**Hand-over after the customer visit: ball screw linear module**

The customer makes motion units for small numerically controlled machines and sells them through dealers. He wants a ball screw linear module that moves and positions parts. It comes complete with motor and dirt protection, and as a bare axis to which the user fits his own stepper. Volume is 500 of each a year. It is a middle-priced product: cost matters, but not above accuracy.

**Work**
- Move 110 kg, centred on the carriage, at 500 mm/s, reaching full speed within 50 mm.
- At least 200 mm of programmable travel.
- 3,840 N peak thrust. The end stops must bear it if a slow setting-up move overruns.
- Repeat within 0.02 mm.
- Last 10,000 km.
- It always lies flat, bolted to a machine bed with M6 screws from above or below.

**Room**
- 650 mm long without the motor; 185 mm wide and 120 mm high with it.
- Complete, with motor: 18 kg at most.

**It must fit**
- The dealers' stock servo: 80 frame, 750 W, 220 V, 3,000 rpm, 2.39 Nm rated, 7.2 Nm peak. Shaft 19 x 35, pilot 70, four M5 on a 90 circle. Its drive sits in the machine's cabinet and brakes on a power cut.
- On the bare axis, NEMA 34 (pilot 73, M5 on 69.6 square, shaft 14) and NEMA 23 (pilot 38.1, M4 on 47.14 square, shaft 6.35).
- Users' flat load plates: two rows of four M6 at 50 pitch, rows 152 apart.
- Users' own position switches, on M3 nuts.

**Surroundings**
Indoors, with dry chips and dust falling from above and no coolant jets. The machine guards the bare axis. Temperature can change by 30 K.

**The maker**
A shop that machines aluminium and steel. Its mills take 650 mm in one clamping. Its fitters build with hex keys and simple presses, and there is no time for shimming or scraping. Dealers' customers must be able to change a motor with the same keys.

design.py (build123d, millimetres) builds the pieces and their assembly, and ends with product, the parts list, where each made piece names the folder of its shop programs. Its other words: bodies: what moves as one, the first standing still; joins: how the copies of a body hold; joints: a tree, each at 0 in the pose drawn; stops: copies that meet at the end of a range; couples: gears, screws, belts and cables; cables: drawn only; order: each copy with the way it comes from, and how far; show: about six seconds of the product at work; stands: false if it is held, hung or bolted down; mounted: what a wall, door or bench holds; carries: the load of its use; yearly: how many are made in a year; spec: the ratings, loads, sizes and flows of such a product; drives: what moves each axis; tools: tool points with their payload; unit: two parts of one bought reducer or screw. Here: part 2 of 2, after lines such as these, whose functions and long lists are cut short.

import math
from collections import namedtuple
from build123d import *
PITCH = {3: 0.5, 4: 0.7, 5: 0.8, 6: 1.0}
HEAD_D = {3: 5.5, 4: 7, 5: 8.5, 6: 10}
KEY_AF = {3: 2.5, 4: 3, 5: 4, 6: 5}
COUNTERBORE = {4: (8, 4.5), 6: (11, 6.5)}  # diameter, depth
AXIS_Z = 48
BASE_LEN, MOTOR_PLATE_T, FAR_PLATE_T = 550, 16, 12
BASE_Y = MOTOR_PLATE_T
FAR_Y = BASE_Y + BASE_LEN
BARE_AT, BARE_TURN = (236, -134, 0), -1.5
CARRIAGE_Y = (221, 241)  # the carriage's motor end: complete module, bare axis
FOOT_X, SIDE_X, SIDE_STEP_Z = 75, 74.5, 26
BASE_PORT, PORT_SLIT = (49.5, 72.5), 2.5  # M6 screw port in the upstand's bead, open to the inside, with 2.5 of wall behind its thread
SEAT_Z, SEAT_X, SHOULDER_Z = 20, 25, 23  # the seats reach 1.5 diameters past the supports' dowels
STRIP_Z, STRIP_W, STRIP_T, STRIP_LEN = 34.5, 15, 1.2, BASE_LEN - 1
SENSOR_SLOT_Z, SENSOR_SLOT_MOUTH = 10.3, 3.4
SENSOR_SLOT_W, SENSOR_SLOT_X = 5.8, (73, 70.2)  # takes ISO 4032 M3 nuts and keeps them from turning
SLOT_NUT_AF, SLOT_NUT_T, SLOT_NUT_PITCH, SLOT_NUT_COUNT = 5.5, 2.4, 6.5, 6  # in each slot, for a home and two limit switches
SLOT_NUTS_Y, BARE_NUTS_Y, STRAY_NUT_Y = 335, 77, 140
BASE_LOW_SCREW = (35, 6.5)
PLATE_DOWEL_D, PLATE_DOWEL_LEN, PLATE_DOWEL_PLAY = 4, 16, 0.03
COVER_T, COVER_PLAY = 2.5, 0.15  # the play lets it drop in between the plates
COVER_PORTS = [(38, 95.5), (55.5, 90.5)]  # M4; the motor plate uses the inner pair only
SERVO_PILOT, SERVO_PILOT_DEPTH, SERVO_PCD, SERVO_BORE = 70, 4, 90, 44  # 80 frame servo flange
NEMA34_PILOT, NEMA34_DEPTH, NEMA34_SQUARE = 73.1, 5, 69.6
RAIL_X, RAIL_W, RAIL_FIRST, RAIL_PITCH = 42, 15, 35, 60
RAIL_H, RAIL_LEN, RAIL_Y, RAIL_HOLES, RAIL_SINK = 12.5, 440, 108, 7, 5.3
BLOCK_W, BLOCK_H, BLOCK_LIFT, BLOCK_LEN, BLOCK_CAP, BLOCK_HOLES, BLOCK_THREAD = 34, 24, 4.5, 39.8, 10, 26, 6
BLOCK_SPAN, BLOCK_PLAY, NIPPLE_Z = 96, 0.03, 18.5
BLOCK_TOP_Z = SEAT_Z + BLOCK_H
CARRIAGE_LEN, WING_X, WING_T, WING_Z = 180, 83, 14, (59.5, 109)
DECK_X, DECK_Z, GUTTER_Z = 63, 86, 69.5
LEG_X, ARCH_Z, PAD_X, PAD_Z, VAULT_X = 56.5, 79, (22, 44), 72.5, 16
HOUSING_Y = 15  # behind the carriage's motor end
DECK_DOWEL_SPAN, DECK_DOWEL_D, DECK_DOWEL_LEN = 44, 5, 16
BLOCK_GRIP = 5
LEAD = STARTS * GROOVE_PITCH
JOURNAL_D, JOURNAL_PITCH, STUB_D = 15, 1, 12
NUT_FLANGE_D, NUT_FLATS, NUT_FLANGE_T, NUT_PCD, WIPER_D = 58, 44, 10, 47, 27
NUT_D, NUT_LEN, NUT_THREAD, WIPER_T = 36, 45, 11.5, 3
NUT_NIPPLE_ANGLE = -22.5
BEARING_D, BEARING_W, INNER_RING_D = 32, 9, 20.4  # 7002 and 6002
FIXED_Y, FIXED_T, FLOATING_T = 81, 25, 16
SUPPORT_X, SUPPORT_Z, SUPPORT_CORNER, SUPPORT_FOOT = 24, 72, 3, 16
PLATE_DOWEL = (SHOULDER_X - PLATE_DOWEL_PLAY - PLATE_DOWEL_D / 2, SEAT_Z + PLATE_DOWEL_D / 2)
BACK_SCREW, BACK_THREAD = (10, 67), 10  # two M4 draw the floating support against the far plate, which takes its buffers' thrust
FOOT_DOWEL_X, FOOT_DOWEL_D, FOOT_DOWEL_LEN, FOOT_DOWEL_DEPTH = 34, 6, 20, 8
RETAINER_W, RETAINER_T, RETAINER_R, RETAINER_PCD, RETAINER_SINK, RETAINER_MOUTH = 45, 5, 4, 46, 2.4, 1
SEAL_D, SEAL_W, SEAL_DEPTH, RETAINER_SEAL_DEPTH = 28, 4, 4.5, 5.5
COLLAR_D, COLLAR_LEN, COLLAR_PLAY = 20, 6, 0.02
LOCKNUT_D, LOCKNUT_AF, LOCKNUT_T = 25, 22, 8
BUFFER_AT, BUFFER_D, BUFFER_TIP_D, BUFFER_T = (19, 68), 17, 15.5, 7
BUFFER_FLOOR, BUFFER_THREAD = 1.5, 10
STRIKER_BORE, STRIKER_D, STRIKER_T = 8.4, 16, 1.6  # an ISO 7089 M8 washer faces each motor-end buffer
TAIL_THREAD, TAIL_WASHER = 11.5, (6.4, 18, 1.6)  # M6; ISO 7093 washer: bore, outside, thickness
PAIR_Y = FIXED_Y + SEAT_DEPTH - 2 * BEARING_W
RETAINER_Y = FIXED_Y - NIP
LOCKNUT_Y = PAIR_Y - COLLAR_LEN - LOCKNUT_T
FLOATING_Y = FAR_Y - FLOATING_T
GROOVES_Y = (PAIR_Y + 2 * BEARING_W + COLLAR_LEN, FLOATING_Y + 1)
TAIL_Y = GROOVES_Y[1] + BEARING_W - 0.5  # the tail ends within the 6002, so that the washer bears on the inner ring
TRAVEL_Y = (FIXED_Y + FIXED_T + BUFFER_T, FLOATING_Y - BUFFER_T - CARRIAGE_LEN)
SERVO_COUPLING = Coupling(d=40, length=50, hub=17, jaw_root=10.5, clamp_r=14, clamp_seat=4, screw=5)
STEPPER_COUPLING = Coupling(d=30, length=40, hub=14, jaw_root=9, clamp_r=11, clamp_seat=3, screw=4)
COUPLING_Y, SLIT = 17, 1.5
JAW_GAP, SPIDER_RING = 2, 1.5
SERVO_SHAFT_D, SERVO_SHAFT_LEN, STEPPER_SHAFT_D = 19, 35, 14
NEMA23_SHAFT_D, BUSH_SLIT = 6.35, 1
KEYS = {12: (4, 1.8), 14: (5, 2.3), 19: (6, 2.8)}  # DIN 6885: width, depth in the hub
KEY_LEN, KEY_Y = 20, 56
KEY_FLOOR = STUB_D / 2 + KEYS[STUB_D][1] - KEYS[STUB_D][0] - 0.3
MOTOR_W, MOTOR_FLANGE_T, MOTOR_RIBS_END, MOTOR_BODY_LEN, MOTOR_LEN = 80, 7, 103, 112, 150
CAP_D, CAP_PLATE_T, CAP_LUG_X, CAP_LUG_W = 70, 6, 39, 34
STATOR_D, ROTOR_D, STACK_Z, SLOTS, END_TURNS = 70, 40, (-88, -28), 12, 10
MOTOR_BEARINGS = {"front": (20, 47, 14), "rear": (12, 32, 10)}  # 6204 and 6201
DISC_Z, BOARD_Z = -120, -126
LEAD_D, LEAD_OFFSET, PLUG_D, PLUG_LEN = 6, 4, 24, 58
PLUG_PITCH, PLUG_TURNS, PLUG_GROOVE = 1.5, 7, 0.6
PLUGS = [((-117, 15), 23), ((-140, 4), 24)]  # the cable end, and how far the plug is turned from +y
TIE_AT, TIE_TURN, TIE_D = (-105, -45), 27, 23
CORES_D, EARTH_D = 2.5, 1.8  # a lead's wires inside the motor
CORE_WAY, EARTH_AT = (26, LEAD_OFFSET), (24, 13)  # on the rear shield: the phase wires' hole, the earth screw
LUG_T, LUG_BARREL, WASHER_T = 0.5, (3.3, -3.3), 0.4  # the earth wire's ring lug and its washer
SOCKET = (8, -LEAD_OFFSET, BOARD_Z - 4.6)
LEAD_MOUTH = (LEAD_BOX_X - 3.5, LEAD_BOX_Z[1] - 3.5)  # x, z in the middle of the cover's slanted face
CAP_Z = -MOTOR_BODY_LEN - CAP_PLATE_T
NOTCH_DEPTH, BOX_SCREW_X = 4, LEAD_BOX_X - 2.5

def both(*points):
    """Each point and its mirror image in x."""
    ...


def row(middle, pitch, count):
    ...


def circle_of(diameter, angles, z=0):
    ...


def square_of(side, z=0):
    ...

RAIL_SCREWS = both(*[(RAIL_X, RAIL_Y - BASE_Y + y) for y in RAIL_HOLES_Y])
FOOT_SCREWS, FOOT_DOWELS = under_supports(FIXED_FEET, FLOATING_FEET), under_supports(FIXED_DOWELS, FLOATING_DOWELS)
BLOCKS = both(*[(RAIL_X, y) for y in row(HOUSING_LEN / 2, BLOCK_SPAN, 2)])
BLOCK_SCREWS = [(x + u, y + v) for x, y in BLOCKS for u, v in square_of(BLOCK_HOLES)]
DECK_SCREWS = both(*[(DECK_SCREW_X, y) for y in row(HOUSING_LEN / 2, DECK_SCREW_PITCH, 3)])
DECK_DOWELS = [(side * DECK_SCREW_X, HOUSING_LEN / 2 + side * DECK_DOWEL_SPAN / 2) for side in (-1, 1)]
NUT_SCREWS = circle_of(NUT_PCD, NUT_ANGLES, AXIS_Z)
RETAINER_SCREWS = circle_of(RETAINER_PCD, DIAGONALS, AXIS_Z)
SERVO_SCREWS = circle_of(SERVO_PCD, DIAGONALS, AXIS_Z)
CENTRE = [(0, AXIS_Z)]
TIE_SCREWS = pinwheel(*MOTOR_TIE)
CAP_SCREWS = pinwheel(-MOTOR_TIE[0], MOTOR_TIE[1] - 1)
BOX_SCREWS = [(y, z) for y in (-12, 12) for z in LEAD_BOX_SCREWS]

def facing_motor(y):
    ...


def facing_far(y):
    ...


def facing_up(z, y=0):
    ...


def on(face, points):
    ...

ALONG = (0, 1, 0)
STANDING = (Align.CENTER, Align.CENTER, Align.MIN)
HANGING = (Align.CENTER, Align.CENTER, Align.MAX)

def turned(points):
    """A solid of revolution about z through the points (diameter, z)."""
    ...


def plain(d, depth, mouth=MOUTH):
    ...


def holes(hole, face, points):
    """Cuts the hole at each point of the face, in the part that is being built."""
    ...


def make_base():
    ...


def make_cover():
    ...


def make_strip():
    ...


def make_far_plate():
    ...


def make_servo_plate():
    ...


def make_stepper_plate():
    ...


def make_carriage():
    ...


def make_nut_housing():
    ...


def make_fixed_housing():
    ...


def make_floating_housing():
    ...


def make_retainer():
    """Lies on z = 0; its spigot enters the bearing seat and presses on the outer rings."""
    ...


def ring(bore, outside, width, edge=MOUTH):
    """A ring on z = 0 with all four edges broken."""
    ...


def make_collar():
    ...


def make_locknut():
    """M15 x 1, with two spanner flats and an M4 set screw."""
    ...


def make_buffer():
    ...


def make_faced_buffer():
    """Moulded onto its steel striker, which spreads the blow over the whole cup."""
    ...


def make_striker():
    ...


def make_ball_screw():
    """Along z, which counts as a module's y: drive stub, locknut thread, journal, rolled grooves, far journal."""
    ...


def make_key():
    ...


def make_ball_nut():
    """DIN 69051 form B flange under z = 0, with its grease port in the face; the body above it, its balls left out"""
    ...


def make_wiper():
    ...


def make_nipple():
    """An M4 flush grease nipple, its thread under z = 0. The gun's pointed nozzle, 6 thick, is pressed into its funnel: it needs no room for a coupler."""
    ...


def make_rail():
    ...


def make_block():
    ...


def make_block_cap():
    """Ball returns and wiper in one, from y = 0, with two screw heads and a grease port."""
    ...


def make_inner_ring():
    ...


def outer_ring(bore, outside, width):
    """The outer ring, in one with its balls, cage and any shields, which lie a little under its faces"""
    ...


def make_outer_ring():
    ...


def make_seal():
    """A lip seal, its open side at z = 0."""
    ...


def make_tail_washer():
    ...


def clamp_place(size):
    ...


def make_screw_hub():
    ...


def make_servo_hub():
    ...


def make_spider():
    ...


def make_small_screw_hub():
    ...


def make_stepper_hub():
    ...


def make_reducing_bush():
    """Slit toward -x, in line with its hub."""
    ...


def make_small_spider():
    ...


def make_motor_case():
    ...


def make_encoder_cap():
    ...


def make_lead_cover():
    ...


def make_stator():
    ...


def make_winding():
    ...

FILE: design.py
def make_rotor():
    """Shaft with its key, magnet stack, and the inner rings of both bearings."""
    (front, _, front_w), (rear, _, rear_w) = MOTOR_BEARINGS["front"], MOTOR_BEARINGS["rear"]
    shield = rear_w - MOTOR_BODY_LEN
    width, depth = KEYS[SERVO_SHAFT_D]
    with BuildPart() as rotor:
        add(turned([(0, SERVO_SHAFT_LEN), (SERVO_SHAFT_D - 1, SERVO_SHAFT_LEN), (SERVO_SHAFT_D, SERVO_SHAFT_LEN - 0.5), (SERVO_SHAFT_D, 3), (front, 3), (front, -0.2),
                    (front + 8, -0.2), (front + 8, -front_w), (front + 4, -front_w), (front + 4, STACK_Z[1]), (ROTOR_D, STACK_Z[1]), (ROTOR_D, STACK_Z[0]),
                    (rear + 4, STACK_Z[0]), (rear + 4, shield), (rear + 6, shield), (rear + 6, -MOTOR_BODY_LEN), (9, -MOTOR_BODY_LEN), (9, DISC_Z - 2), (0, DISC_Z - 2)]))
        with BuildSketch(Plane.YZ):
            with Locations((0, SERVO_SHAFT_LEN - 14)):
                SlotOverall(22, width, rotation=90)
        extrude(amount=SERVO_SHAFT_D / 2 + depth - 0.3)
    return rotor.part


def make_motor_front_bearing():
    bore, outside, width = MOTOR_BEARINGS["front"]
    return outer_ring(bore + 8.1, outside, width)


def make_motor_rear_bearing():
    bore, outside, width = MOTOR_BEARINGS["rear"]
    return outer_ring(bore + 6.1, outside, width)


def make_encoder_disc():
    return turned([(9, 0), (30, 0), (30, 1), (14, 1), (14, 5), (9, 5)])


def make_encoder_board():
    """The board on three posts, with its read head over the disc, two chips and the lead's socket."""
    with BuildPart() as board:
        with Locations((0, 0, BOARD_Z)):
            Cylinder(21, 1.6, align=HANGING)
            with PolarLocations(18.5, 3, 60):
                Cylinder(2, -MOTOR_BODY_LEN - BOARD_Z, align=STANDING)
            with Locations((0, 12, 0)):
                Box(8, 5, DISC_Z - BOARD_Z - 0.5, align=STANDING)
            with Locations((-8, 7, -1.6), (-8, -7, -1.6)):
                Box(10, 6, 1.6, align=HANGING)
        with Locations(SOCKET):
            Box(6, 14, 6)
    return board.part


def make_earth_lug():
    """A ring for an M3 screw under z = 0, its crimp barrel bent square to it."""
    with BuildPart() as lug:
        with BuildSketch():
            Circle(HEAD_D[3] / 2)
            SlotCenterPoint(Vector(LUG_BARREL) / 2, LUG_BARREL, EARTH_D + 1.2)
            Circle(1.6, mode=Mode.SUBTRACT)
        extrude(amount=-LUG_T)
        with BuildSketch(Plane.XY.offset(-LUG_T)):
            with Locations(LUG_BARREL):
                Circle(EARTH_D / 2 + 0.5)
                Circle(EARTH_D / 2, mode=Mode.SUBTRACT)
        extrude(amount=-5)
    return lug.part


def make_toothed_washer():
    """DIN 6797 A 3.2, under z = 0."""
    with BuildPart() as washer:
        with BuildSketch():
            Circle(3)
            Circle(1.6, mode=Mode.SUBTRACT)
            with PolarLocations(3, 6):
                Rectangle(1.4, 1.2, mode=Mode.SUBTRACT)
        extrude(amount=-WASHER_T)
    return washer.part


def plug(pins):
    """A round cable plug along z from its gland: dome nut, body, collar, threaded nose, and a keyed mouth with its pins."""
    d, end = PLUG_D, PLUG_LEN
    mouth, band = end - 10, end - 16
    with BuildPart() as body:
        add(turned([(LEAD_D + 0.2, 12), (LEAD_D + 0.2, 0), (11, 0), (15.5, 2), (18, 5), (18, 18), (d - 3, 18.5), (d - 3, 21), (d - 4, 21.5), (d - 1.5, band - 1), (d - 1.5, band),
                    (d, band + 0.8), (d, band + 3), (d - 1.5, band + 3.5), (d - 1.5, end - 1), (d - 3, end), (18, end), (18, mouth), (0, mouth), (0, 12)]))
        with BuildSketch(Plane.XY.offset(5)):
            RegularPolygon(9.5, 6, major_radius=False)
            Circle(10.5, mode=Mode.INTERSECT)
            Circle(8, mode=Mode.SUBTRACT)
        extrude(amount=12)
        with Locations(*[(0, 0, z) for z in row(band + 9.5, PLUG_PITCH, PLUG_TURNS)]):
            add(turned([(d - 1.5 - 2 * PLUG_GROOVE, 0), (d - 1, -PLUG_GROOVE), (d - 1, PLUG_GROOVE)]), mode=Mode.SUBTRACT)
        with Locations((0, 0, mouth)):
            with PolarLocations(5.5, pins):
                Cylinder(0.8, 7, align=STANDING)
            with Locations((0, 8.5, 0)):
                Box(2, 2, 9, align=STANDING)
    return body.part


def make_power_plug():
    return plug(4)


def make_encoder_plug():
    return plug(7)


def make_cable_tie():
    with BuildPart() as tie:
        add(ring(TIE_D - 2.4, TIE_D, 3.6))
        with Locations(Rot(0, 0, 160) * Pos(TIE_D / 2 + 1.4, 0, 1.8)):
            Box(4, 5, 5)
    return tie.part


# ================================================================ bought: screws and pins
def socket_screw(size, length):
    """ISO 4762."""
    head = HEAD_D[size]
    with BuildPart() as screw:
        add(turned([(0, -length), (0.78 * size, -length), (size, 0.12 * size - length), (size, 0), (head, 0), (head, 0.9 * size), (head - 0.2 * size, size), (0, size)]))
        with BuildSketch(Plane.XY.offset(size)):
            RegularPolygon(KEY_AF[size] / 2, 6, major_radius=False)
        extrude(amount=-0.55 * size, mode=Mode.SUBTRACT)
    return screw.part


def make_button_screw():
    """ISO 7380 M4 x 10."""
    with BuildPart() as screw:
        add(turned([(0, -10), (3.1, -10), (4, -9.5), (4, 0), (7.6, 0), (7.6, 0.35), (6.9, 0.9), (5.4, 1.7), (3.4, 2.2), (0, 2.2)]))
        with BuildSketch(Plane.XY.offset(2.2)):
            RegularPolygon(1.25, 6, major_radius=False)
        extrude(amount=-1.4, mode=Mode.SUBTRACT)
    return screw.part


def make_tail_screw():
    """ISO 7380 M6 x 12."""
    with BuildPart() as screw:
        add(turned([(0, -12), (4.7, -12), (6, -11.3), (6, 0), (10.5, 0), (10.5, 0.5), (9.6, 1.3), (7.6, 2.5), (4.9, 3.3), (0, 3.3)]))
        with BuildSketch(Plane.XY.offset(3.3)):
            RegularPolygon(2, 6, major_radius=False)
        extrude(amount=-2.1, mode=Mode.SUBTRACT)
    return screw.part


def make_set_screw():
    """M4 x 4; its brass tip bears on the screw's thread without bruising it."""
    with BuildPart() as screw:
        add(turned([(0, -4), (3.1, -4), (4, -3.5), (4, 0), (0, 0)]))
        with BuildSketch():
            RegularPolygon(1, 6, major_radius=False)
        extrude(amount=-1.5, mode=Mode.SUBTRACT)
    return screw.part


def make_slot_nut():
    """ISO 4032 M3."""
    with BuildPart() as nut:
        with BuildSketch():
            RegularPolygon(SLOT_NUT_AF / 2, 6, major_radius=False)
        extrude(amount=SLOT_NUT_T)
        add(turned([(3, 0), (SLOT_NUT_AF, 0), (SLOT_NUT_AF + 1, 0.4), (SLOT_NUT_AF + 1, SLOT_NUT_T - 0.4), (SLOT_NUT_AF, SLOT_NUT_T), (3, SLOT_NUT_T)]), mode=Mode.INTERSECT)
    return nut.part


def dowel(d, length):
    """ISO 2338."""
    return turned([(0, 0), (d - 1, 0), (d, 0.5), (d, length - 0.5), (d - 1, length), (0, length)])


def make_foot_dowel():
    """ISO 8735: an M4 thread in its top lets it be drawn."""
    with BuildPart() as pin:
        add(dowel(FOOT_DOWEL_D, FOOT_DOWEL_LEN))
        holes(plain(4, 6), facing_up(FOOT_DOWEL_LEN), [(0, 0)])
    return pin.part


# ================================================================ assembly
MODULES = [Location(), Location(BARE_AT, (0, 0, BARE_TURN))]
COMPLETE, BARE = MODULES
SLIDES = [module * Pos(0, y, 0) for module, y in zip(MODULES, CARRIAGE_Y)]
HOUSINGS = [slide * Pos(0, HOUSING_Y, 0) for slide in SLIDES]


def coaxial(y, way=1):
    """On the screw's axis at y, with z toward the far end (1) or the motor (-1)."""
    return on(facing_far(y) if way > 0 else facing_motor(y), CENTRE)[0]


def each(frames, places, piece):
    """A copy of the piece at each place, in each of the frames."""
    return [frame * place * piece for frame in frames for place in places]


MOTOR = COMPLETE * coaxial(0)
BLOCK_PLACES = on(facing_up(SEAT_Z), BLOCKS)
CAP_PLACES = [block * Rot(0, 0, turn) * Pos(0, BLOCK_LEN / 2, 0) for block in BLOCK_PLACES for turn in (180, 0)]
NIPPLE_PLACES = [CAP_PLACES[k] * on(facing_far(BLOCK_CAP - 1.5), [(0, NIPPLE_Z)])[0] for k in (0, 2, 5, 7)]
NUT_NIPPLE = coaxial(-NUT_FLANGE_T) * Rot(0, 0, NUT_NIPPLE_ANGLE) * Pos(NUT_PCD / 2, 0, 0) * Rot(180, 0, 0)
NEAR_BUFFERS, FAR_BUFFERS = on(facing_far(FIXED_Y + FIXED_T), both(BUFFER_AT)), on(facing_motor(FLOATING_Y), both(BUFFER_AT))
SHAFT = coaxial(0) * Rot(0, 0, 180)
MOTOR_HUB = coaxial(COUPLING_Y)
SCREW_HUB, SMALL_SCREW_HUB = [coaxial(COUPLING_Y + size.length, -1) for size in (SERVO_COUPLING, STEPPER_COUPLING)]
PLUG_PLACES = [Pos(x, y, PLUG_D / 2) * Rot(0, 0, turn) * Rot(-90, 0, 0) for (x, y), turn in PLUGS]
TIE = Pos(*TIE_AT, TIE_D / 2) * Rot(0, 0, TIE_TURN) * Rot(-90, 0, 0)


def plate_screws(size, points):
    sink = COUNTERBORE[size][1]
    return on(facing_motor(sink), points) + on(facing_far(FAR_Y + FAR_PLATE_T - sink), points)


def in_sensor_slot(module, side, ys):
    """Places for nuts that lie in the left (-1) or right (1) slot, on one of their flats."""
    x, z = (sum(SENSOR_SLOT_X) - SLOT_NUT_T) / 2, SENSOR_SLOT_Z - (SENSOR_SLOT_W - SLOT_NUT_AF) / 2 + 0.05
    return [module * Plane((side * x, y, z), x_dir=ALONG, z_dir=(side, 0, 0)).location for y in ys]


NUT_ROW = row(SLOT_NUTS_Y, SLOT_NUT_PITCH, SLOT_NUT_COUNT)
SLOT_NUTS = [*in_sensor_slot(COMPLETE, -1, NUT_ROW), *in_sensor_slot(COMPLETE, 1, NUT_ROW),
             *in_sensor_slot(BARE, -1, row(BARE_NUTS_Y, SLOT_NUT_PITCH, SLOT_NUT_COUNT - 1) + [STRAY_NUT_Y]), *in_sensor_slot(BARE, 1, NUT_ROW)]

if __name__ == "__main__":
    m3x12, m4x16, m4x20, m5x20 = socket_screw(3, 12), socket_screw(4, 16), socket_screw(4, 20), socket_screw(5, 20)
    inner, outer, button, nipple = make_inner_ring(), make_outer_ring(), make_button_screw(), make_nipple()
    pair = [coaxial(PAIR_Y + k * BEARING_W) for k in (0, 1)]
    cover_sink = COUNTERBORE[4][1]
    assembly = Compound(children=[
        *each(MODULES, [Pos(0, BASE_Y, 0)], make_base()),  # Base
        COMPLETE * make_servo_plate(),  # Servo plate-1
        BARE * make_stepper_plate(),  # Stepper plate-1
        *each(MODULES, [Pos(0, FAR_Y, 0)], make_far_plate()),  # Far plate
        COMPLETE * Pos(0, BASE_Y + COVER_PLAY / 2, 0) * make_cover(),  # Cover-1
        *each(MODULES, [Pos(side * SIDE_X, BASE_Y + 0.5, STRIP_Z) * Rot(0, side * 90, 0) for side in (-1, 1)], make_strip()),  # Strip
        *each([Location()], SLOT_NUTS, make_slot_nut()),  # Slot nut
        *each(MODULES, on(facing_far(BASE_Y - PLATE_DOWEL_LEN / 2), both(PLATE_DOWEL)), dowel(PLATE_DOWEL_D, PLATE_DOWEL_LEN)),  # Plate dowel
        *each(MODULES, plate_screws(6, both(BASE_PORT)), socket_screw(6, 30)),  # Upper plate screw
        *each(MODULES, plate_screws(4, both(BASE_LOW_SCREW)), m4x20),  # Lower plate screw
        *each([COMPLETE], on(facing_motor(cover_sink), both(COVER_PORTS[0])) + on(facing_far(FAR_Y + FAR_PLATE_T - cover_sink), both(*COVER_PORTS)), m4x20),  # Cover screw
        *each(MODULES, on(facing_up(SEAT_Z), both((RAIL_X, RAIL_Y))), make_rail()),  # Rail
        *each(MODULES, on(facing_up(SEAT_Z + RAIL_H - RAIL_SINK, BASE_Y), RAIL_SCREWS), m4x16),  # Rail screw
        *each(HOUSINGS, BLOCK_PLACES, make_block()),  # Guide block
        *each(HOUSINGS, CAP_PLACES, make_block_cap()),  # Block end cap
        *each(HOUSINGS, NIPPLE_PLACES, nipple),  # Block nipple
        *each(HOUSINGS, on(facing_up(BLOCK_TOP_Z + BLOCK_GRIP), BLOCK_SCREWS), socket_screw(4, 10)),  # Block screw
        *each(HOUSINGS, [Location()], make_nut_housing()),  # Nut housing
        *each(SLIDES, [Location()], make_carriage()),  # Carriage
        *each(HOUSINGS, on(facing_up(PAD_Z - DECK_DOWEL_LEN / 2), DECK_DOWELS), dowel(DECK_DOWEL_D, DECK_DOWEL_LEN)),  # Carriage dowel
        *each(HOUSINGS, on(facing_up(DECK_Z - COUNTERBORE[6][1]), DECK_SCREWS), socket_screw(6, 20)),  # Carriage screw
        *each(MODULES, [SHAFT], make_ball_screw()),  # Ball screw
        *each(HOUSINGS, [coaxial(0)], make_ball_nut()),  # Ball nut
        *each(HOUSINGS, [coaxial(-NUT_FLANGE_T), coaxial(NUT_LEN - WIPER_T)], make_wiper()),  # Nut wiper
        *each(HOUSINGS, [NUT_NIPPLE], nipple),  # Nut nipple
        *each(HOUSINGS, on(facing_motor(-NUT_FLANGE_T), NUT_SCREWS), m5x20),  # Nut screw
        *each(MODULES, [Pos(0, FIXED_Y, 0)], make_fixed_housing()),  # Fixed housing
        *each(MODULES, pair, inner),  # Thrust bearing inner ring
        *each(MODULES, pair, outer),  # Thrust bearing outer ring
        *each(MODULES, [coaxial(PAIR_Y - COLLAR_LEN), coaxial(GROOVES_Y[0] - COLLAR_LEN)], make_collar()),  # Collar
        *each(MODULES, [coaxial(RETAINER_Y - RETAINER_T + RETAINER_SEAL_DEPTH, -1), coaxial(FIXED_Y + FIXED_T - SEAL_DEPTH)], make_seal()),  # Shaft seal
        *each(MODULES, [coaxial(RETAINER_Y, -1)], make_retainer()),  # Retainer
        *each(MODULES, on(facing_motor(RETAINER_Y - RETAINER_T + RETAINER_SINK), RETAINER_SCREWS), button),  # Retainer screw
        *each(MODULES, [coaxial(LOCKNUT_Y)], make_locknut()),  # Locknut
        *each(MODULES, [Pos(0, LOCKNUT_Y + LOCKNUT_T / 2, AXIS_Z + JOURNAL_D / 2 + 4)], make_set_screw()),  # Set screw
        *each(MODULES, [Pos(0, FLOATING_Y, 0)], make_floating_housing()),  # Floating housing
        *each(MODULES, [coaxial(GROOVES_Y[1])], inner),  # Tail bearing inner ring
        *each(MODULES, [coaxial(GROOVES_Y[1])], outer),  # Tail bearing outer ring
        *each(MODULES, [coaxial(GROOVES_Y[1] + BEARING_W)], make_tail_washer()),  # Tail washer
        *each(MODULES, [coaxial(GROOVES_Y[1] + BEARING_W + TAIL_WASHER[2])], make_tail_screw()),  # Tail screw
        *each(MODULES, on(facing_up(SEAT_Z + SUPPORT_FOOT, BASE_Y), FOOT_SCREWS), socket_screw(5, 25)),  # Foot screw
        *each(MODULES, on(facing_up(SEAT_Z - FOOT_DOWEL_DEPTH, BASE_Y), FOOT_DOWELS), make_foot_dowel()),  # Foot dowel
        *each(MODULES, on(facing_far(FAR_Y + FAR_PLATE_T - cover_sink), both(BACK_SCREW)), m4x16),  # Back screw
        *each(MODULES, FAR_BUFFERS, make_buffer()),  # Buffer
        *each(MODULES, NEAR_BUFFERS, make_faced_buffer()),  # Faced buffer
        *each(MODULES, [place * Pos(0, 0, BUFFER_T - STRIKER_T) for place in NEAR_BUFFERS], make_striker()),  # Striker
        *each(MODULES, [place * Pos(0, 0, BUFFER_FLOOR) for place in NEAR_BUFFERS + FAR_BUFFERS], button),  # Buffer screw
        *each(MODULES, [SHAFT * Pos(KEY_FLOOR, 0, KEY_Y)], make_key()),  # Key
        COMPLETE * SCREW_HUB * make_screw_hub(),  # Screw hub-1
        COMPLETE * MOTOR_HUB * Pos(0, 0, SERVO_COUPLING.hub + JAW_GAP) * make_spider(),  # Spider-1
        COMPLETE * MOTOR_HUB * make_servo_hub(),  # Servo hub-1
        *each([COMPLETE * SCREW_HUB, COMPLETE * MOTOR_HUB], [clamp_place(SERVO_COUPLING)], socket_screw(5, 12)),  # Clamp screw
        BARE * SMALL_SCREW_HUB * make_small_screw_hub(),  # Small screw hub-1
        BARE * MOTOR_HUB * Pos(0, 0, STEPPER_COUPLING.hub + JAW_GAP) * make_small_spider(),  # Small spider-1
        BARE * MOTOR_HUB * make_stepper_hub(),  # Stepper hub-1
        BARE * MOTOR_HUB * make_reducing_bush(),  # Reducing bush-1
        *each([BARE * SMALL_SCREW_HUB, BARE * MOTOR_HUB], [clamp_place(STEPPER_COUPLING)], socket_screw(4, 10)),  # Small clamp screw
        MOTOR * make_motor_case(),  # Motor case-1
        MOTOR * make_stator(),  # Motor stator-1
        MOTOR * make_winding(),  # Motor winding-1
        MOTOR * make_rotor(),  # Motor rotor-1
        MOTOR * Pos(0, 0, -MOTOR_BEARINGS["front"][2]) * make_motor_front_bearing(),  # Motor front bearing-1
        MOTOR * Pos(0, 0, -MOTOR_BODY_LEN) * make_motor_rear_bearing(),  # Motor rear bearing-1
        MOTOR * Pos(0, 0, DISC_Z) * make_encoder_disc(),  # Encoder disc-1
        MOTOR * make_encoder_board(),  # Encoder board-1
        MOTOR * make_encoder_cap(),  # Encoder cap-1
        MOTOR * make_lead_cover(),  # Lead cover-1
        *each([MOTOR], on(facing_up(-NOTCH_DEPTH), TIE_SCREWS), socket_screw(3, 8)),  # Motor tie screw
        *each([MOTOR], [place * Rot(180, 0, 0) for place in on(facing_up(CAP_Z), CAP_SCREWS)] + on(Plane.YZ.offset(BOX_SCREW_X), BOX_SCREWS), m3x12),  # Motor cap screw
        MOTOR * Pos(*EARTH_AT, -MOTOR_BODY_LEN) * make_earth_lug(),  # Earth lug-1
        MOTOR * Pos(*EARTH_AT, -MOTOR_BODY_LEN - LUG_T) * make_toothed_washer(),  # Toothed washer-1
        MOTOR * Pos(*EARTH_AT, -MOTOR_BODY_LEN - LUG_T - WASHER_T) * Rot(180, 0, 0) * socket_screw(3, 6),  # Earth screw-1
        *each([COMPLETE], on(facing_motor(-MOTOR_FLANGE_T), SERVO_SCREWS), m5x20),  # Flange screw
        PLUG_PLACES[0] * make_power_plug(),  # Power plug-1
        PLUG_PLACES[1] * make_encoder_plug(),  # Encoder plug-1
        TIE * make_cable_tie(),  # Cable tie-1
    ])


# ================================================================ product
def named(piece, module, count=1):
    """The names of a piece's copies in the complete module (0) or the bare axis (1), which have count each."""
    return [f"{piece}-{module * count + k + 1}" for k in range(count)]


def spot(module, point):
    return [round(v, 3) for v in (MODULES[module] * Pos(*point)).position]


def way(module, direction):
    return [round(v, 6) for v in Vector(direction).rotate(Axis.Z, BARE_TURN * module)]


def thread(male, d, start, end, pitch=None):
    return {"male": male, "d": d, "pitch": pitch or PITCH[d], "from": list(start), "to": list(end)}


def made(folder, material, finish, **more):
    return {"folder": folder, "material": material, "finish": finish, **more}


def bought(name, material, finish, grams, **more):
    return {"bought": name, "material": material, "finish": finish, "grams": grams, **more}


def clamp_thread(size):
    return [thread(False, size.screw, (-size.clamp_r, -SLIT / 2, size.hub / 2), (-size.clamp_r, -0.3 * size.d, size.hub / 2))]


def screw_of(name, finish="stainless steel"):
    return {"bought": name, "finish": finish}


EXTRUDED, PLATE = "aluminium 6063-T6", "aluminium 6061-T6"
SILVER, CHAMPAGNE = "#d9dadb anodised aluminium", "#d3d2ca anodised aluminium"
GUIDE = "linear guide EGH15CA class H, rail EGR15U 440 long with two blocks"
BALL_SCREW = "rolled ball screw 2010 C7 with flanged nut, ends machined"
THRUST = "angular contact ball bearing 7002 15x32x9, 30 deg, P5, support unit grade, matched back to back"
COUPLING = "jaw coupling D40 L50, clamp hubs with keyways, 17 Nm"
SMALL_COUPLING = "jaw coupling D30 L40, clamp hubs with keyways, 7.4 Nm"
SERVO = "AC servo motor 80ST-M02430 220 V 750 W 3000 rpm 2.39 Nm with 17-bit multi-turn absolute encoder"
NIPPLE_THREAD = [thread(True, 4, (0, 0, -3.5), (0, 0, 0))]

PIECES = {
    "Base": made("base", EXTRUDED, SILVER),
    "Cover": made("cover", EXTRUDED, SILVER),
    "Servo plate": made("servo_plate", PLATE, CHAMPAGNE),
    "Stepper plate": made("stepper_plate", PLATE, CHAMPAGNE),
    "Far plate": made("far_plate", PLATE, CHAMPAGNE),
    "Carriage": made("carriage", EXTRUDED, SILVER),
    "Nut housing": made("nut_housing", EXTRUDED, SILVER),
    "Fixed housing": made("fixed_housing", PLATE, SILVER),
    "Floating housing": made("floating_housing", PLATE, CHAMPAGNE),
    "Retainer": made("retainer", "steel C45", "blackened steel"),
    "Collar": made("collar", "steel C45", "steel"),
    "Locknut": made("locknut", "steel C45", "blackened steel"),
    "Buffer": made("buffer", "TPU", "#a9b0c8 plastic"),
    "Faced buffer": made("faced_buffer", "TPU", "#a9b0c8 plastic"),
    "Strip": made("strip", "PVC", "#35b562 plastic", flexible=True),
    "Rail": bought(GUIDE, "steel", "steel", 550),
    "Guide block": bought(GUIDE, "steel", "steel", 136, threads=[thread(False, 4, (x, y, BLOCK_H), (x, y, BLOCK_H - BLOCK_THREAD)) for x, y in square_of(BLOCK_HOLES)]),
    "Block end cap": bought(GUIDE, "acetal (POM)", "#1f5a48 plastic", 7, threads=[thread(False, 4, (0, BLOCK_CAP - 1.5, NIPPLE_Z), (0, BLOCK_CAP - 5.5, NIPPLE_Z))]),
    "Block nipple": bought(GUIDE, "brass", "brass", 0.66, threads=NIPPLE_THREAD),
    "Ball screw": bought(BALL_SCREW, "steel", "chrome", 1050, threads=[thread(True, JOURNAL_D, (0, 0, LOCKNUT_Y - 0.5), (0, 0, LOCKNUT_Y + LOCKNUT_T + 2), JOURNAL_PITCH),
                                                                       thread(False, 6, (0, 0, TAIL_Y), (0, 0, TAIL_Y - TAIL_THREAD))]),
    "Ball nut": bought(BALL_SCREW, "steel", "#4a433c steel", 350,
                       threads=[thread(False, 4, (x, y, -NUT_FLANGE_T), (x, y, 5 - NUT_FLANGE_T)) for x, y in circle_of(NUT_PCD, [NUT_NIPPLE_ANGLE])]),
    "Nut wiper": bought(BALL_SCREW, "acetal (POM)", "white plastic", 1),
    "Nut nipple": bought(BALL_SCREW, "brass", "brass", 0.66, threads=NIPPLE_THREAD),
    "Thrust bearing inner ring": bought(THRUST, "steel", "steel", 9),
    "Thrust bearing outer ring": bought(THRUST, "steel", "steel", 21),
    "Tail bearing inner ring": {"bought": "BEARING 6002"},
    "Tail bearing outer ring": {"bought": "BEARING 6002", "finish": "blackened steel"},
    "Shaft seal": bought("shaft seal 20x28x4 NBR", "rubber NBR", "black rubber", 2),
    "Tail washer": bought("washer ISO 7093 M6", "steel", "zinc steel", 2.8),
    "Tail screw": screw_of("ISO7380 M6x12", "zinc steel"),
    "Key": bought(f"parallel key DIN 6885 A 4x4x{KEY_LEN}", "steel", "steel", 2.4),
    "Screw hub": bought(COUPLING, "aluminium", "aluminium", 60, threads=clamp_thread(SERVO_COUPLING)),
    "Servo hub": bought(COUPLING, "aluminium", "aluminium", 52, threads=clamp_thread(SERVO_COUPLING)),
    "Spider": bought(COUPLING, "TPU", "#b3261e plastic", 8),
    "Small screw hub": bought(SMALL_COUPLING, "aluminium", "aluminium", 23, threads=clamp_thread(STEPPER_COUPLING)),
    "Stepper hub": bought(SMALL_COUPLING, "aluminium", "aluminium", 21, threads=clamp_thread(STEPPER_COUPLING)),
    "Small spider": bought(SMALL_COUPLING, "TPU", "#b3261e plastic", 3),
    "Reducing bush": bought(f"slit reducing bush {STEPPER_SHAFT_D} to {NEMA23_SHAFT_D}, {STEPPER_COUPLING.hub} long", "aluminium", "#2b2b2e anodised aluminium", 4.5),
    "Motor case": bought(SERVO, "aluminium", "black paint", 640,
                         threads=[*[thread(False, 3, (x, y, -NOTCH_DEPTH), (x, y, -NOTCH_DEPTH - 10)) for x, y in TIE_SCREWS],
                                  *[thread(False, 3, (x, y, -MOTOR_BODY_LEN), (x, y, 8 - MOTOR_BODY_LEN)) for x, y in CAP_SCREWS + [EARTH_AT]]]),
    "Motor stator": bought(SERVO, "steel", "steel", 800),
    "Motor winding": bought(SERVO, "copper", "copper", 420),
    "Motor rotor": bought(SERVO, "steel", "steel", 740),
    "Motor front bearing": bought(SERVO, "steel", "steel", 75),
    "Motor rear bearing": bought(SERVO, "steel", "steel", 27),
    "Encoder disc": bought(SERVO, "glass", "chrome", 3),
    "Encoder board": bought(SERVO, "FR4", "#1d6b3a plastic", 10),
    "Encoder cap": bought(SERVO, "aluminium", "black paint", 130, threads=[thread(False, 3, (CAP_LUG_X, y, z), (CAP_LUG_X - 5, y, z)) for y, z in BOX_SCREWS]),
    "Lead cover": bought(SERVO, "PA6-GF30", "black plastic", 10),
    "Motor tie screw": screw_of("ISO4762 M3x8", "zinc steel"),
    "Motor cap screw": screw_of("ISO4762 M3x12", "zinc steel"),
    "Earth lug": bought("crimp ring lug M3, 0.75 mm2", "copper", "zinc steel", 0.3),
    "Toothed washer": bought("toothed lock washer DIN 6797 A 3.2", "spring steel", "zinc steel", 0.05),
    "Earth screw": screw_of("ISO4762 M3x6", "zinc steel"),
    "Power plug": bought("round cable plug, 4 pins: three phases and earth, keyed, 250 V 15 A", "PA6", "black plastic", 30),
    "Encoder plug": bought("round cable plug, 7 pins, keyed, 5 A", "PA6", "black plastic", 30),
    "Cable tie": bought("cable tie 3.6 x 100", "PA6", "black plastic", 1),
    "Plate dowel": {"bought": f"ISO2338 {PLATE_DOWEL_D}x{PLATE_DOWEL_LEN}"},
    "Carriage dowel": {"bought": f"ISO2338 {DECK_DOWEL_D}x{DECK_DOWEL_LEN}"},
    "Foot dowel": bought(f"pull dowel ISO 8735 {FOOT_DOWEL_D} m6 x {FOOT_DOWEL_LEN}", "steel", "steel", 3.8),
    "Upper plate screw": screw_of("ISO4762 M6x30"),
    "Lower plate screw": screw_of("ISO4762 M4x20"),
    "Cover screw": screw_of("ISO4762 M4x20"),
    "Rail screw": screw_of("ISO4762 M4x16"),
    "Block screw": screw_of("ISO4762 M4x10"),
    "Carriage screw": screw_of("ISO4762 M6x20"),
    "Nut screw": screw_of("ISO4762 M5x20"),
    "Foot screw": screw_of("ISO4762 M5x25"),
    "Back screw": screw_of("ISO4762 M4x16"),
    "Slot nut": screw_of("ISO4032 M3"),
    "Striker": screw_of("ISO7089 M8"),
    "Retainer screw": screw_of("ISO7380 M4x10"),
    "Buffer screw": screw_of("ISO7380 M4x10"),
    "Set screw": bought("set screw M4 x 4 with brass tip", "steel", "blackened steel", 0.35, threads=[thread(True, 4, (0, 0, 0), (0, 0, -4))]),
    "Clamp screw": screw_of("ISO4762 M5x12", "blackened steel"),
    "Small clamp screw": screw_of("ISO4762 M4x10", "blackened steel"),
    "Flange screw": screw_of("ISO4762 M5x20", "blackened steel"),
}

COUPLINGS = [["Screw hub-1", "Spider-1", "Servo hub-1"], ["Small screw hub-1", "Small spider-1", "Stepper hub-1"]]
CLAMP_SCREWS = [named("Clamp screw", 0, 2), named("Small clamp screw", 0, 2)]
MOTOR_PLATES = ["Servo plate-1", "Stepper plate-1"]
MOTOR_TURNS = ["Motor rotor-1", "Encoder disc-1"]

MOTOR_STANDS = ["Motor case-1", "Motor stator-1", "Motor winding-1", "Motor front bearing-1", "Motor rear bearing-1", "Encoder board-1"]
CARRIAGES, SCREWS, TRAVELS, SPINS = ["carriage", "bare carriage"], ["screw", "bare screw"], ["travel", "bare travel"], ["screw turn", "bare screw turn"]


def copies(module, counts):
    return [name for piece, count in counts.items() for name in named(piece, module, count)]


def carriage_body(m):
    return copies(m, {"Carriage": 1, "Nut housing": 1, "Guide block": 4, "Block end cap": 8, "Block nipple": 4, "Block screw": 16, "Carriage dowel": 2,
                      "Carriage screw": 6, "Ball nut": 1, "Nut wiper": 2, "Nut nipple": 1, "Nut screw": 6})


def screw_body(m):
    return copies(m, {"Ball screw": 1, "Thrust bearing inner ring": 2, "Tail bearing inner ring": 1, "Collar": 2, "Locknut": 1, "Set screw": 1, "Tail washer": 1, "Tail screw": 1,
                      "Key": 1}) + COUPLINGS[m] + CLAMP_SCREWS[m]


def joins(m):
    def one(piece):
        return named(piece, m)[0]

    seals = named("Shaft seal", m, 2)
    return [*[[strip, one("Base"), "snap"] for strip in named("Strip", m, 2)],
            *[[nut, one("Base"), "rests"] for nut in named("Slot nut", m, 2 * SLOT_NUT_COUNT)],
            *[[pin, MOTOR_PLATES[m], "press"] for pin in named("Plate dowel", m, 2)],
            *[[buffer, striker, "overmould"] for buffer, striker in zip(named("Faced buffer", m, 2), named("Striker", m, 2))],
            *[[pin, one("Nut housing"), "press"] for pin in named("Carriage dowel", m, 2)],
            *[[pin, one("Base"), "press"] for pin in named("Foot dowel", m, 4)],
            *[[wiper, one("Ball nut"), "press"] for wiper in named("Nut wiper", m, 2)],
            [seals[0], one("Retainer"), "press"], [seals[1], one("Fixed housing"), "press"],
            [one("Tail bearing inner ring"), one("Ball screw"), "press"],
            [COUPLINGS[m][0], one("Ball screw"), "clamp"]]


def joints(m):
    return [{"name": TRAVELS[m], "type": "slide", "on": "frame", "moves": CARRIAGES[m], "at": spot(m, (0, CARRIAGE_Y[m] + CARRIAGE_LEN / 2, AXIS_Z)),
             "axis": way(m, ALONG), "range": [end - CARRIAGE_Y[m] for end in TRAVEL_Y]},
            {"name": SPINS[m], "type": "hinge", "on": "frame", "moves": SCREWS[m], "at": spot(m, (0, PAIR_Y + BEARING_W, AXIS_Z)), "axis": way(m, ALONG)}]


def stops(m):
    """At the motor end the carriage's end and a nut screw's head, which are level, meet each steel striker on either side of its middle.
    At the far end the nut housing and the carriage meet the bare buffers.

    
    They catch an overrun at setting-up speed. The controller's limits lie 5 short of each, and its ramps end at those limits."""
    return [{"joint": TRAVELS[m], "at": TRAVEL_Y[0] - CARRIAGE_Y[m], "between": [named("Carriage", m)[0], named("Striker", m, 2)[0]]},
            {"joint": TRAVELS[m], "at": TRAVEL_Y[1] - CARRIAGE_Y[m], "between": [named("Nut housing", m)[0], named("Buffer", m, 2)[0]]}]


def order(m):
    """One module: rails, the nut housing from the far end, the screw and its fixed support from the motor end, far support, carriage, strips and plates.

    Every screw goes in with medium threadlocker; the retainer's get 1.2 Nm, evenly, and the upper plate screws 6 Nm.
    """
    # The left rail is pressed to its shoulder. The right rail and the nut are first left finger tight,
    # and tightened once the nut housing has run to both ends; one step each
    front, back, up = way(m, (0, -1, 0)), way(m, ALONG), [0, 0, 1]

    def n(piece, count=1):
        return named(piece, m, count)

    def put(names, direction=None, travel=30):
        return {"put": names, "from": direction, "travel": travel} if direction else {"put": names}

    seals, collars, buffer_screws = n("Shaft seal", 2), n("Collar", 2), n("Buffer screw", 4)
    feet, dowels = n("Foot screw", 6), n("Foot dowel", 4)
    inners, outers = n("Thrust bearing inner ring", 2), n("Thrust bearing outer ring", 2)
    retainer, fixed, floating, slider, plate = (f"{name} {m + 1}" for name in ("retainer", "fixed support", "floating support", "slider", "motor plate"))
    moulded = [f"{side} faced buffer {m + 1}, as it is moulded" for side in ("first", "second")]
    return [
        put(n("Base"), up, 130) if m else put(n("Base")),
        put(n("Rail", 2), back, FAR_Y - RAIL_Y + 10),
        put(n("Rail screw", 14), up, 80),
        {"group": slider, "steps": [
            put(n("Nut housing")), put(n("Carriage dowel", 2), up),
            put(n("Guide block", 4) + n("Block end cap", 8) + n("Block nipple", 4), [0, 0, -1]),
            put(n("Block screw", 16), up, 40)]},
        put(["@" + slider], back, FAR_Y - CARRIAGE_Y[m]),
        put(n("Ball screw") + n("Ball nut") + n("Nut wiper", 2) + n("Nut nipple"), front, BASE_LEN + 10),
        put(n("Nut screw", 6), front),
        {"group": retainer, "steps": [put(n("Retainer")), put(seals[:1], front, 10)]},
        *[{"group": name, "steps": [put([striker]), put([buffer], front, 10)]} for name, striker, buffer in zip(moulded, n("Striker", 2), n("Faced buffer", 2))],
        {"group": fixed, "steps": [
            put(n("Fixed housing")), put(seals[1:], back, 10),
            put([inners[1], outers[1]], front), put([inners[0], outers[0]], front),
            put(["@" + retainer], front, 10), put(n("Retainer screw", 4), front, 20),
            *[put(["@" + name], back, 10) for name in moulded], put(buffer_screws[:2], back, 20)]},
        put(collars[1:], front, 100), put(["@" + fixed], front, 100), put(dowels[:2], up, 80), put(feet[:4], up, 80),
        put(collars[:1], front, 70), put(n("Locknut"), front, 70), put(n("Set screw"), up),
        put(n("Key"), way(m, (1, 0, 0)), 10),
        put(COUPLINGS[m], front, 60), put(CLAMP_SCREWS[m][:1], up, 70),
        put(n("Tail bearing inner ring") + n("Tail bearing outer ring"), back), put(n("Tail washer"), back, 20), put(n("Tail screw"), back),
        {"group": floating, "steps": [put(n("Floating housing")), put(n("Buffer", 2), front, 10), put(buffer_screws[2:], front, 20)]},
        put(["@" + floating], back), put(dowels[2:], up, 80),
        put(n("Carriage"), up, 40), put(n("Carriage screw", 6), up, 40),
        put(n("Strip", 2)[:1], way(m, (-1, 0, 0)), 15), put(n("Strip", 2)[1:], way(m, (1, 0, 0)), 15),
        *[put(n("Slot nut", 2 * SLOT_NUT_COUNT)[k::SLOT_NUT_COUNT], back, BASE_LEN) for k in range(SLOT_NUT_COUNT)],
        {"group": plate, "steps": [put([MOTOR_PLATES[m]]), put(n("Plate dowel", 2), back, 20)]},
        put(["@" + plate], front),
        put(n("Upper plate screw", 4)[:2] + n("Lower plate screw", 4)[:2], front, 40),
        put(n("Far plate"), back),
        put(n("Upper plate screw", 4)[2:] + n("Lower plate screw", 4)[2:], back, 40),
        put(n("Back screw", 2), back), put(feet[4:], up, 80),
        *([put(["Reducing bush-1"], front, 40)] if m else []),
        *([] if m else [
            # The motor comes whole from its maker, with its leads and plugs on it
            {"group": "motor, as it is bought", "steps": [
                put(MOTOR_STANDS + MOTOR_TURNS), put(n("Motor tie screw", 4), back, 20), put(["Earth lug-1"], front), put(["Toothed washer-1"], front), put(["Earth screw-1"], front),
                put(["Encoder cap-1"], front, 40), put(n("Motor cap screw", 8)[:4], front, 50),
                put(["Lead cover-1"], [-1, 0, 0], 15), put(n("Motor cap screw", 8)[4:], [-1, 0, 0], 20)]},
            put(["@motor, as it is bought"], front, 50), put(n("Flange screw", 4), front, 160)]),
        put(CLAMP_SCREWS[m][1:], up, 70),
        *([] if m else [put(["Cover-1"], up, 50), put(named("Cover screw", 0, 6)[:2], front), put(named("Cover screw", 0, 6)[2:], back),
                        put(["Power plug-1"], up), put(["Encoder plug-1"], up), put(["Cable tie-1"], up)]),
    ]


def in_motor(x, y, z):
    return tuple((MOTOR * Pos(x, y, z)).position)


def cable(d, finish, points):
    """A smooth run through the points, all on the frame."""
    points = [Vector(point) for point in points]
    legs = [(b - a).normalized() for a, b in zip(points, points[1:])]
    headings = [legs[0], *[(a + b).normalized() for a, b in zip(legs, legs[1:])], legs[-1]]
    return {"d": d, "finish": finish, "through": [["frame", [round(v, 1) for v in p], [round(v, 3) for v in h]] for p, h in zip(points, headings)]}


def lead(side, hank, plug_place):
    """Out of the lead cover, round the hank on the floor, and into its plug."""
    x, z = LEAD_MOUTH
    return cable(LEAD_D, "black rubber", [in_motor(x - 5, side * LEAD_OFFSET, z - 5), in_motor(x + 3, side * LEAD_OFFSET, z + 3), *hank,
                                          *[tuple((plug_place * Pos(0, 0, along)).position) for along in (-6, 11)]])


def tied(angle):
    """One of the six places in the tie, from its right side over the top."""
    return tuple((TIE * Rot(0, 0, -angle) * Pos(LEAD_D + 0.5, 0, 1.8)).position)


def cores(side, points):
    x, z = LEAD_MOUTH
    return cable(CORES_D, "black rubber", [in_motor(u, side * LEAD_OFFSET, w) for u, w in [(x - 5, z - 5), *points]])


BARREL_AT = (EARTH_AT[0] + LUG_BARREL[0], EARTH_AT[1] + LUG_BARREL[1])
EARTH_RUN = [(LEAD_MOUTH[0] - 5, LEAD_OFFSET + 1.8, LEAD_MOUTH[1] - 5), (35, 6.5, -129.5), (29, 8.5, -128.5), (*BARREL_AT, -121), (*BARREL_AT, -MOTOR_BODY_LEN - 2)]
POWER_HANK = [(-60, -103, 49), (-72, -88, 41), (-84, -73, 30), tied(60), (-114, -17, 9), (-115, 14, 4), (-97, 34, 3), (-80, 14, 4), (-91, -17, 8), tied(0),
              (-85, -59, 6), (-67, -69, 3), (-55, -88, 3), (-60, -110, 4), (-78, -118, 6), (-99, -106, 11), (-108, -80, 16), tied(120), (-110, -16, 17)]
ENCODER_HANK = [(-60, -103, 41), (-72, -88, 32), (-86, -72, 20), tied(240), (-126, -31, 3), (-147, -23, 3), (-160, -4, 3), (-145, 14, 3), (-124, -2, 3), tied(300),
                (-86, -64, 3), (-68, -79, 3), (-62, -99, 3), (-78, -111, 3), (-94, -97, 3), (-99, -72, 7), tied(180), (-127, -23, 12)]

# Supply and circuits. The servo drive, with its mains contactor, braking resistor and stop button, stands in the machine's cabinet;
# its breaker, current limit and overload trip guard leads and motor.
#   220 V three-phase from the drive's inverter, 3 A rated, 9 A peak: power plug, power lead (U, V, W, earth, 4 x 0.75 mm2), winding and earth lug.
#   5 V, 0.2 A from the drive's encoder port, and 3.6 V from the cell at that port, which keeps the turn count: encoder plug, encoder lead
#   (supply, cell and serial data pairs, and the shield), encoder board. The drive so knows the rotor's angle and the carriage's place at power-up:
#   it commutates at once, needs no homing run, and its travel limits always hold.
#   Stop button: the drive brakes at peak current (110 kg from 500 mm/s in 7 mm), and 0.1 s later the contactor cuts it off (stop category 1).
#   Power cut or trip: the drive's dynamic brake relay drops and closes the winding through the power lead, which stops that load in about 15 mm.
#   Both are shorter than the 50 mm ramp that the controller keeps before each limit, so the carriage doesn't reach a buffer.
#   No wire runs in or on the module's body: what is live lies in the power lead, its plug and the earthed motor. The machine bonds the base.
#   There is no holding brake or fan. The bare axis has no electrics; switches, where a machine wants them, go on the slot nuts and are wired to it.
CABLES = [lead(1, POWER_HANK, PLUG_PLACES[0]), cores(1, [(34.5, -127), (28, -122.5), (CORE_WAY[0], -114), (CORE_WAY[0], STACK_Z[0] - END_TURNS)]),
          cable(EARTH_D, "green and yellow plastic", [in_motor(*p) for p in EARTH_RUN]),
          lead(-1, ENCODER_HANK, PLUG_PLACES[1]), cores(-1, [(33, -129.5), (22, SOCKET[2]), (SOCKET[0] + 3, SOCKET[2])])]

RATED_THRUST, PEAK_THRUST, SPEED, PAYLOAD_KG = 1281, 3840, 3000 / 60 * LEAD, 110

product = {
    "name": "Ball screw linear module, complete and as a bare axis",
    "yearly": 500,
    "pieces": PIECES,
    "bodies": {"frame": ["Base-1", "Base-2"],
               **{CARRIAGES[m]: carriage_body(m) for m in (0, 1)},
               SCREWS[0]: screw_body(0) + MOTOR_TURNS, SCREWS[1]: screw_body(1) + ["Reducing bush-1"]},
    # The stepper hub waits for its motor, and sticks on its spider until then.
    "joins": joins(0) + joins(1) + [["Servo hub-1", "Motor rotor-1", "clamp"], ["Stepper hub-1", "Reducing bush-1", "clamp"]],
    "joints": joints(0) + joints(1),
    "stops": stops(0) + stops(1),
    "couples": [{"follows": SPINS[m], "drive": TRAVELS[m], "ratio": -360 / LEAD, "between": named("Ball screw", m) + named("Ball nut", m), "unit": True} for m in (0, 1)],
    "drives": [{"joint": TRAVELS[0], "by": ["Motor case-1", "Motor rotor-1"], "rated": RATED_THRUST, "peak": PEAK_THRUST, "speed": SPEED, "brake": False}],
    "tools": [{"on": "Carriage-1", "at": spot(0, (0, CARRIAGE_Y[0] + CARRIAGE_LEN / 2, WING_Z[1])), "payload_kg": PAYLOAD_KG}],
    "carries": [{"on": named("Carriage", m), "newtons": round(9.81 * PAYLOAD_KG)} for m in (0, 1)],
    "cables": CABLES,
    "order": order(0) + order(1),
    "show": [{"move": {TRAVELS[0]: 137, TRAVELS[1]: 117}, "seconds": 1.5},
             {"move": {TRAVELS[0]: -103, TRAVELS[1]: -123}, "seconds": 2.5},
             {"move": {TRAVELS[0]: 60, TRAVELS[1]: 0}, "seconds": 1.3},
             {"move": {TRAVELS[0]: 0}, "seconds": 0.7}],
    # It is bolted down, lying flat. The side slots, and all of the bare axis, are open to fingers: the machine that takes it must guard them,
    # which the customer has yet to confirm for the complete module.
    "stands": False,
    "mounted": ["Base-1", "Base-2"],
    "spec": {"grams": 28300, "volts": 220, "watts": 750,
             "loads": [{"on": "Carriage-1", "newtons": PEAK_THRUST, "way": list(ALONG), "at": spot(0, (0, CARRIAGE_Y[0] + CARRIAGE_LEN / 2, WING_Z[1]))}],
             "mates": [["Stepper plate-1", "NEMA 23"], ["Stepper plate-1", "NEMA 34"], ["Stepper plate-1", f"holes {NEMA34_SQUARE}"],
                       ["Servo plate-1", f"PCD {SERVO_PCD}"], ["Carriage-1", "M6"]]},
}
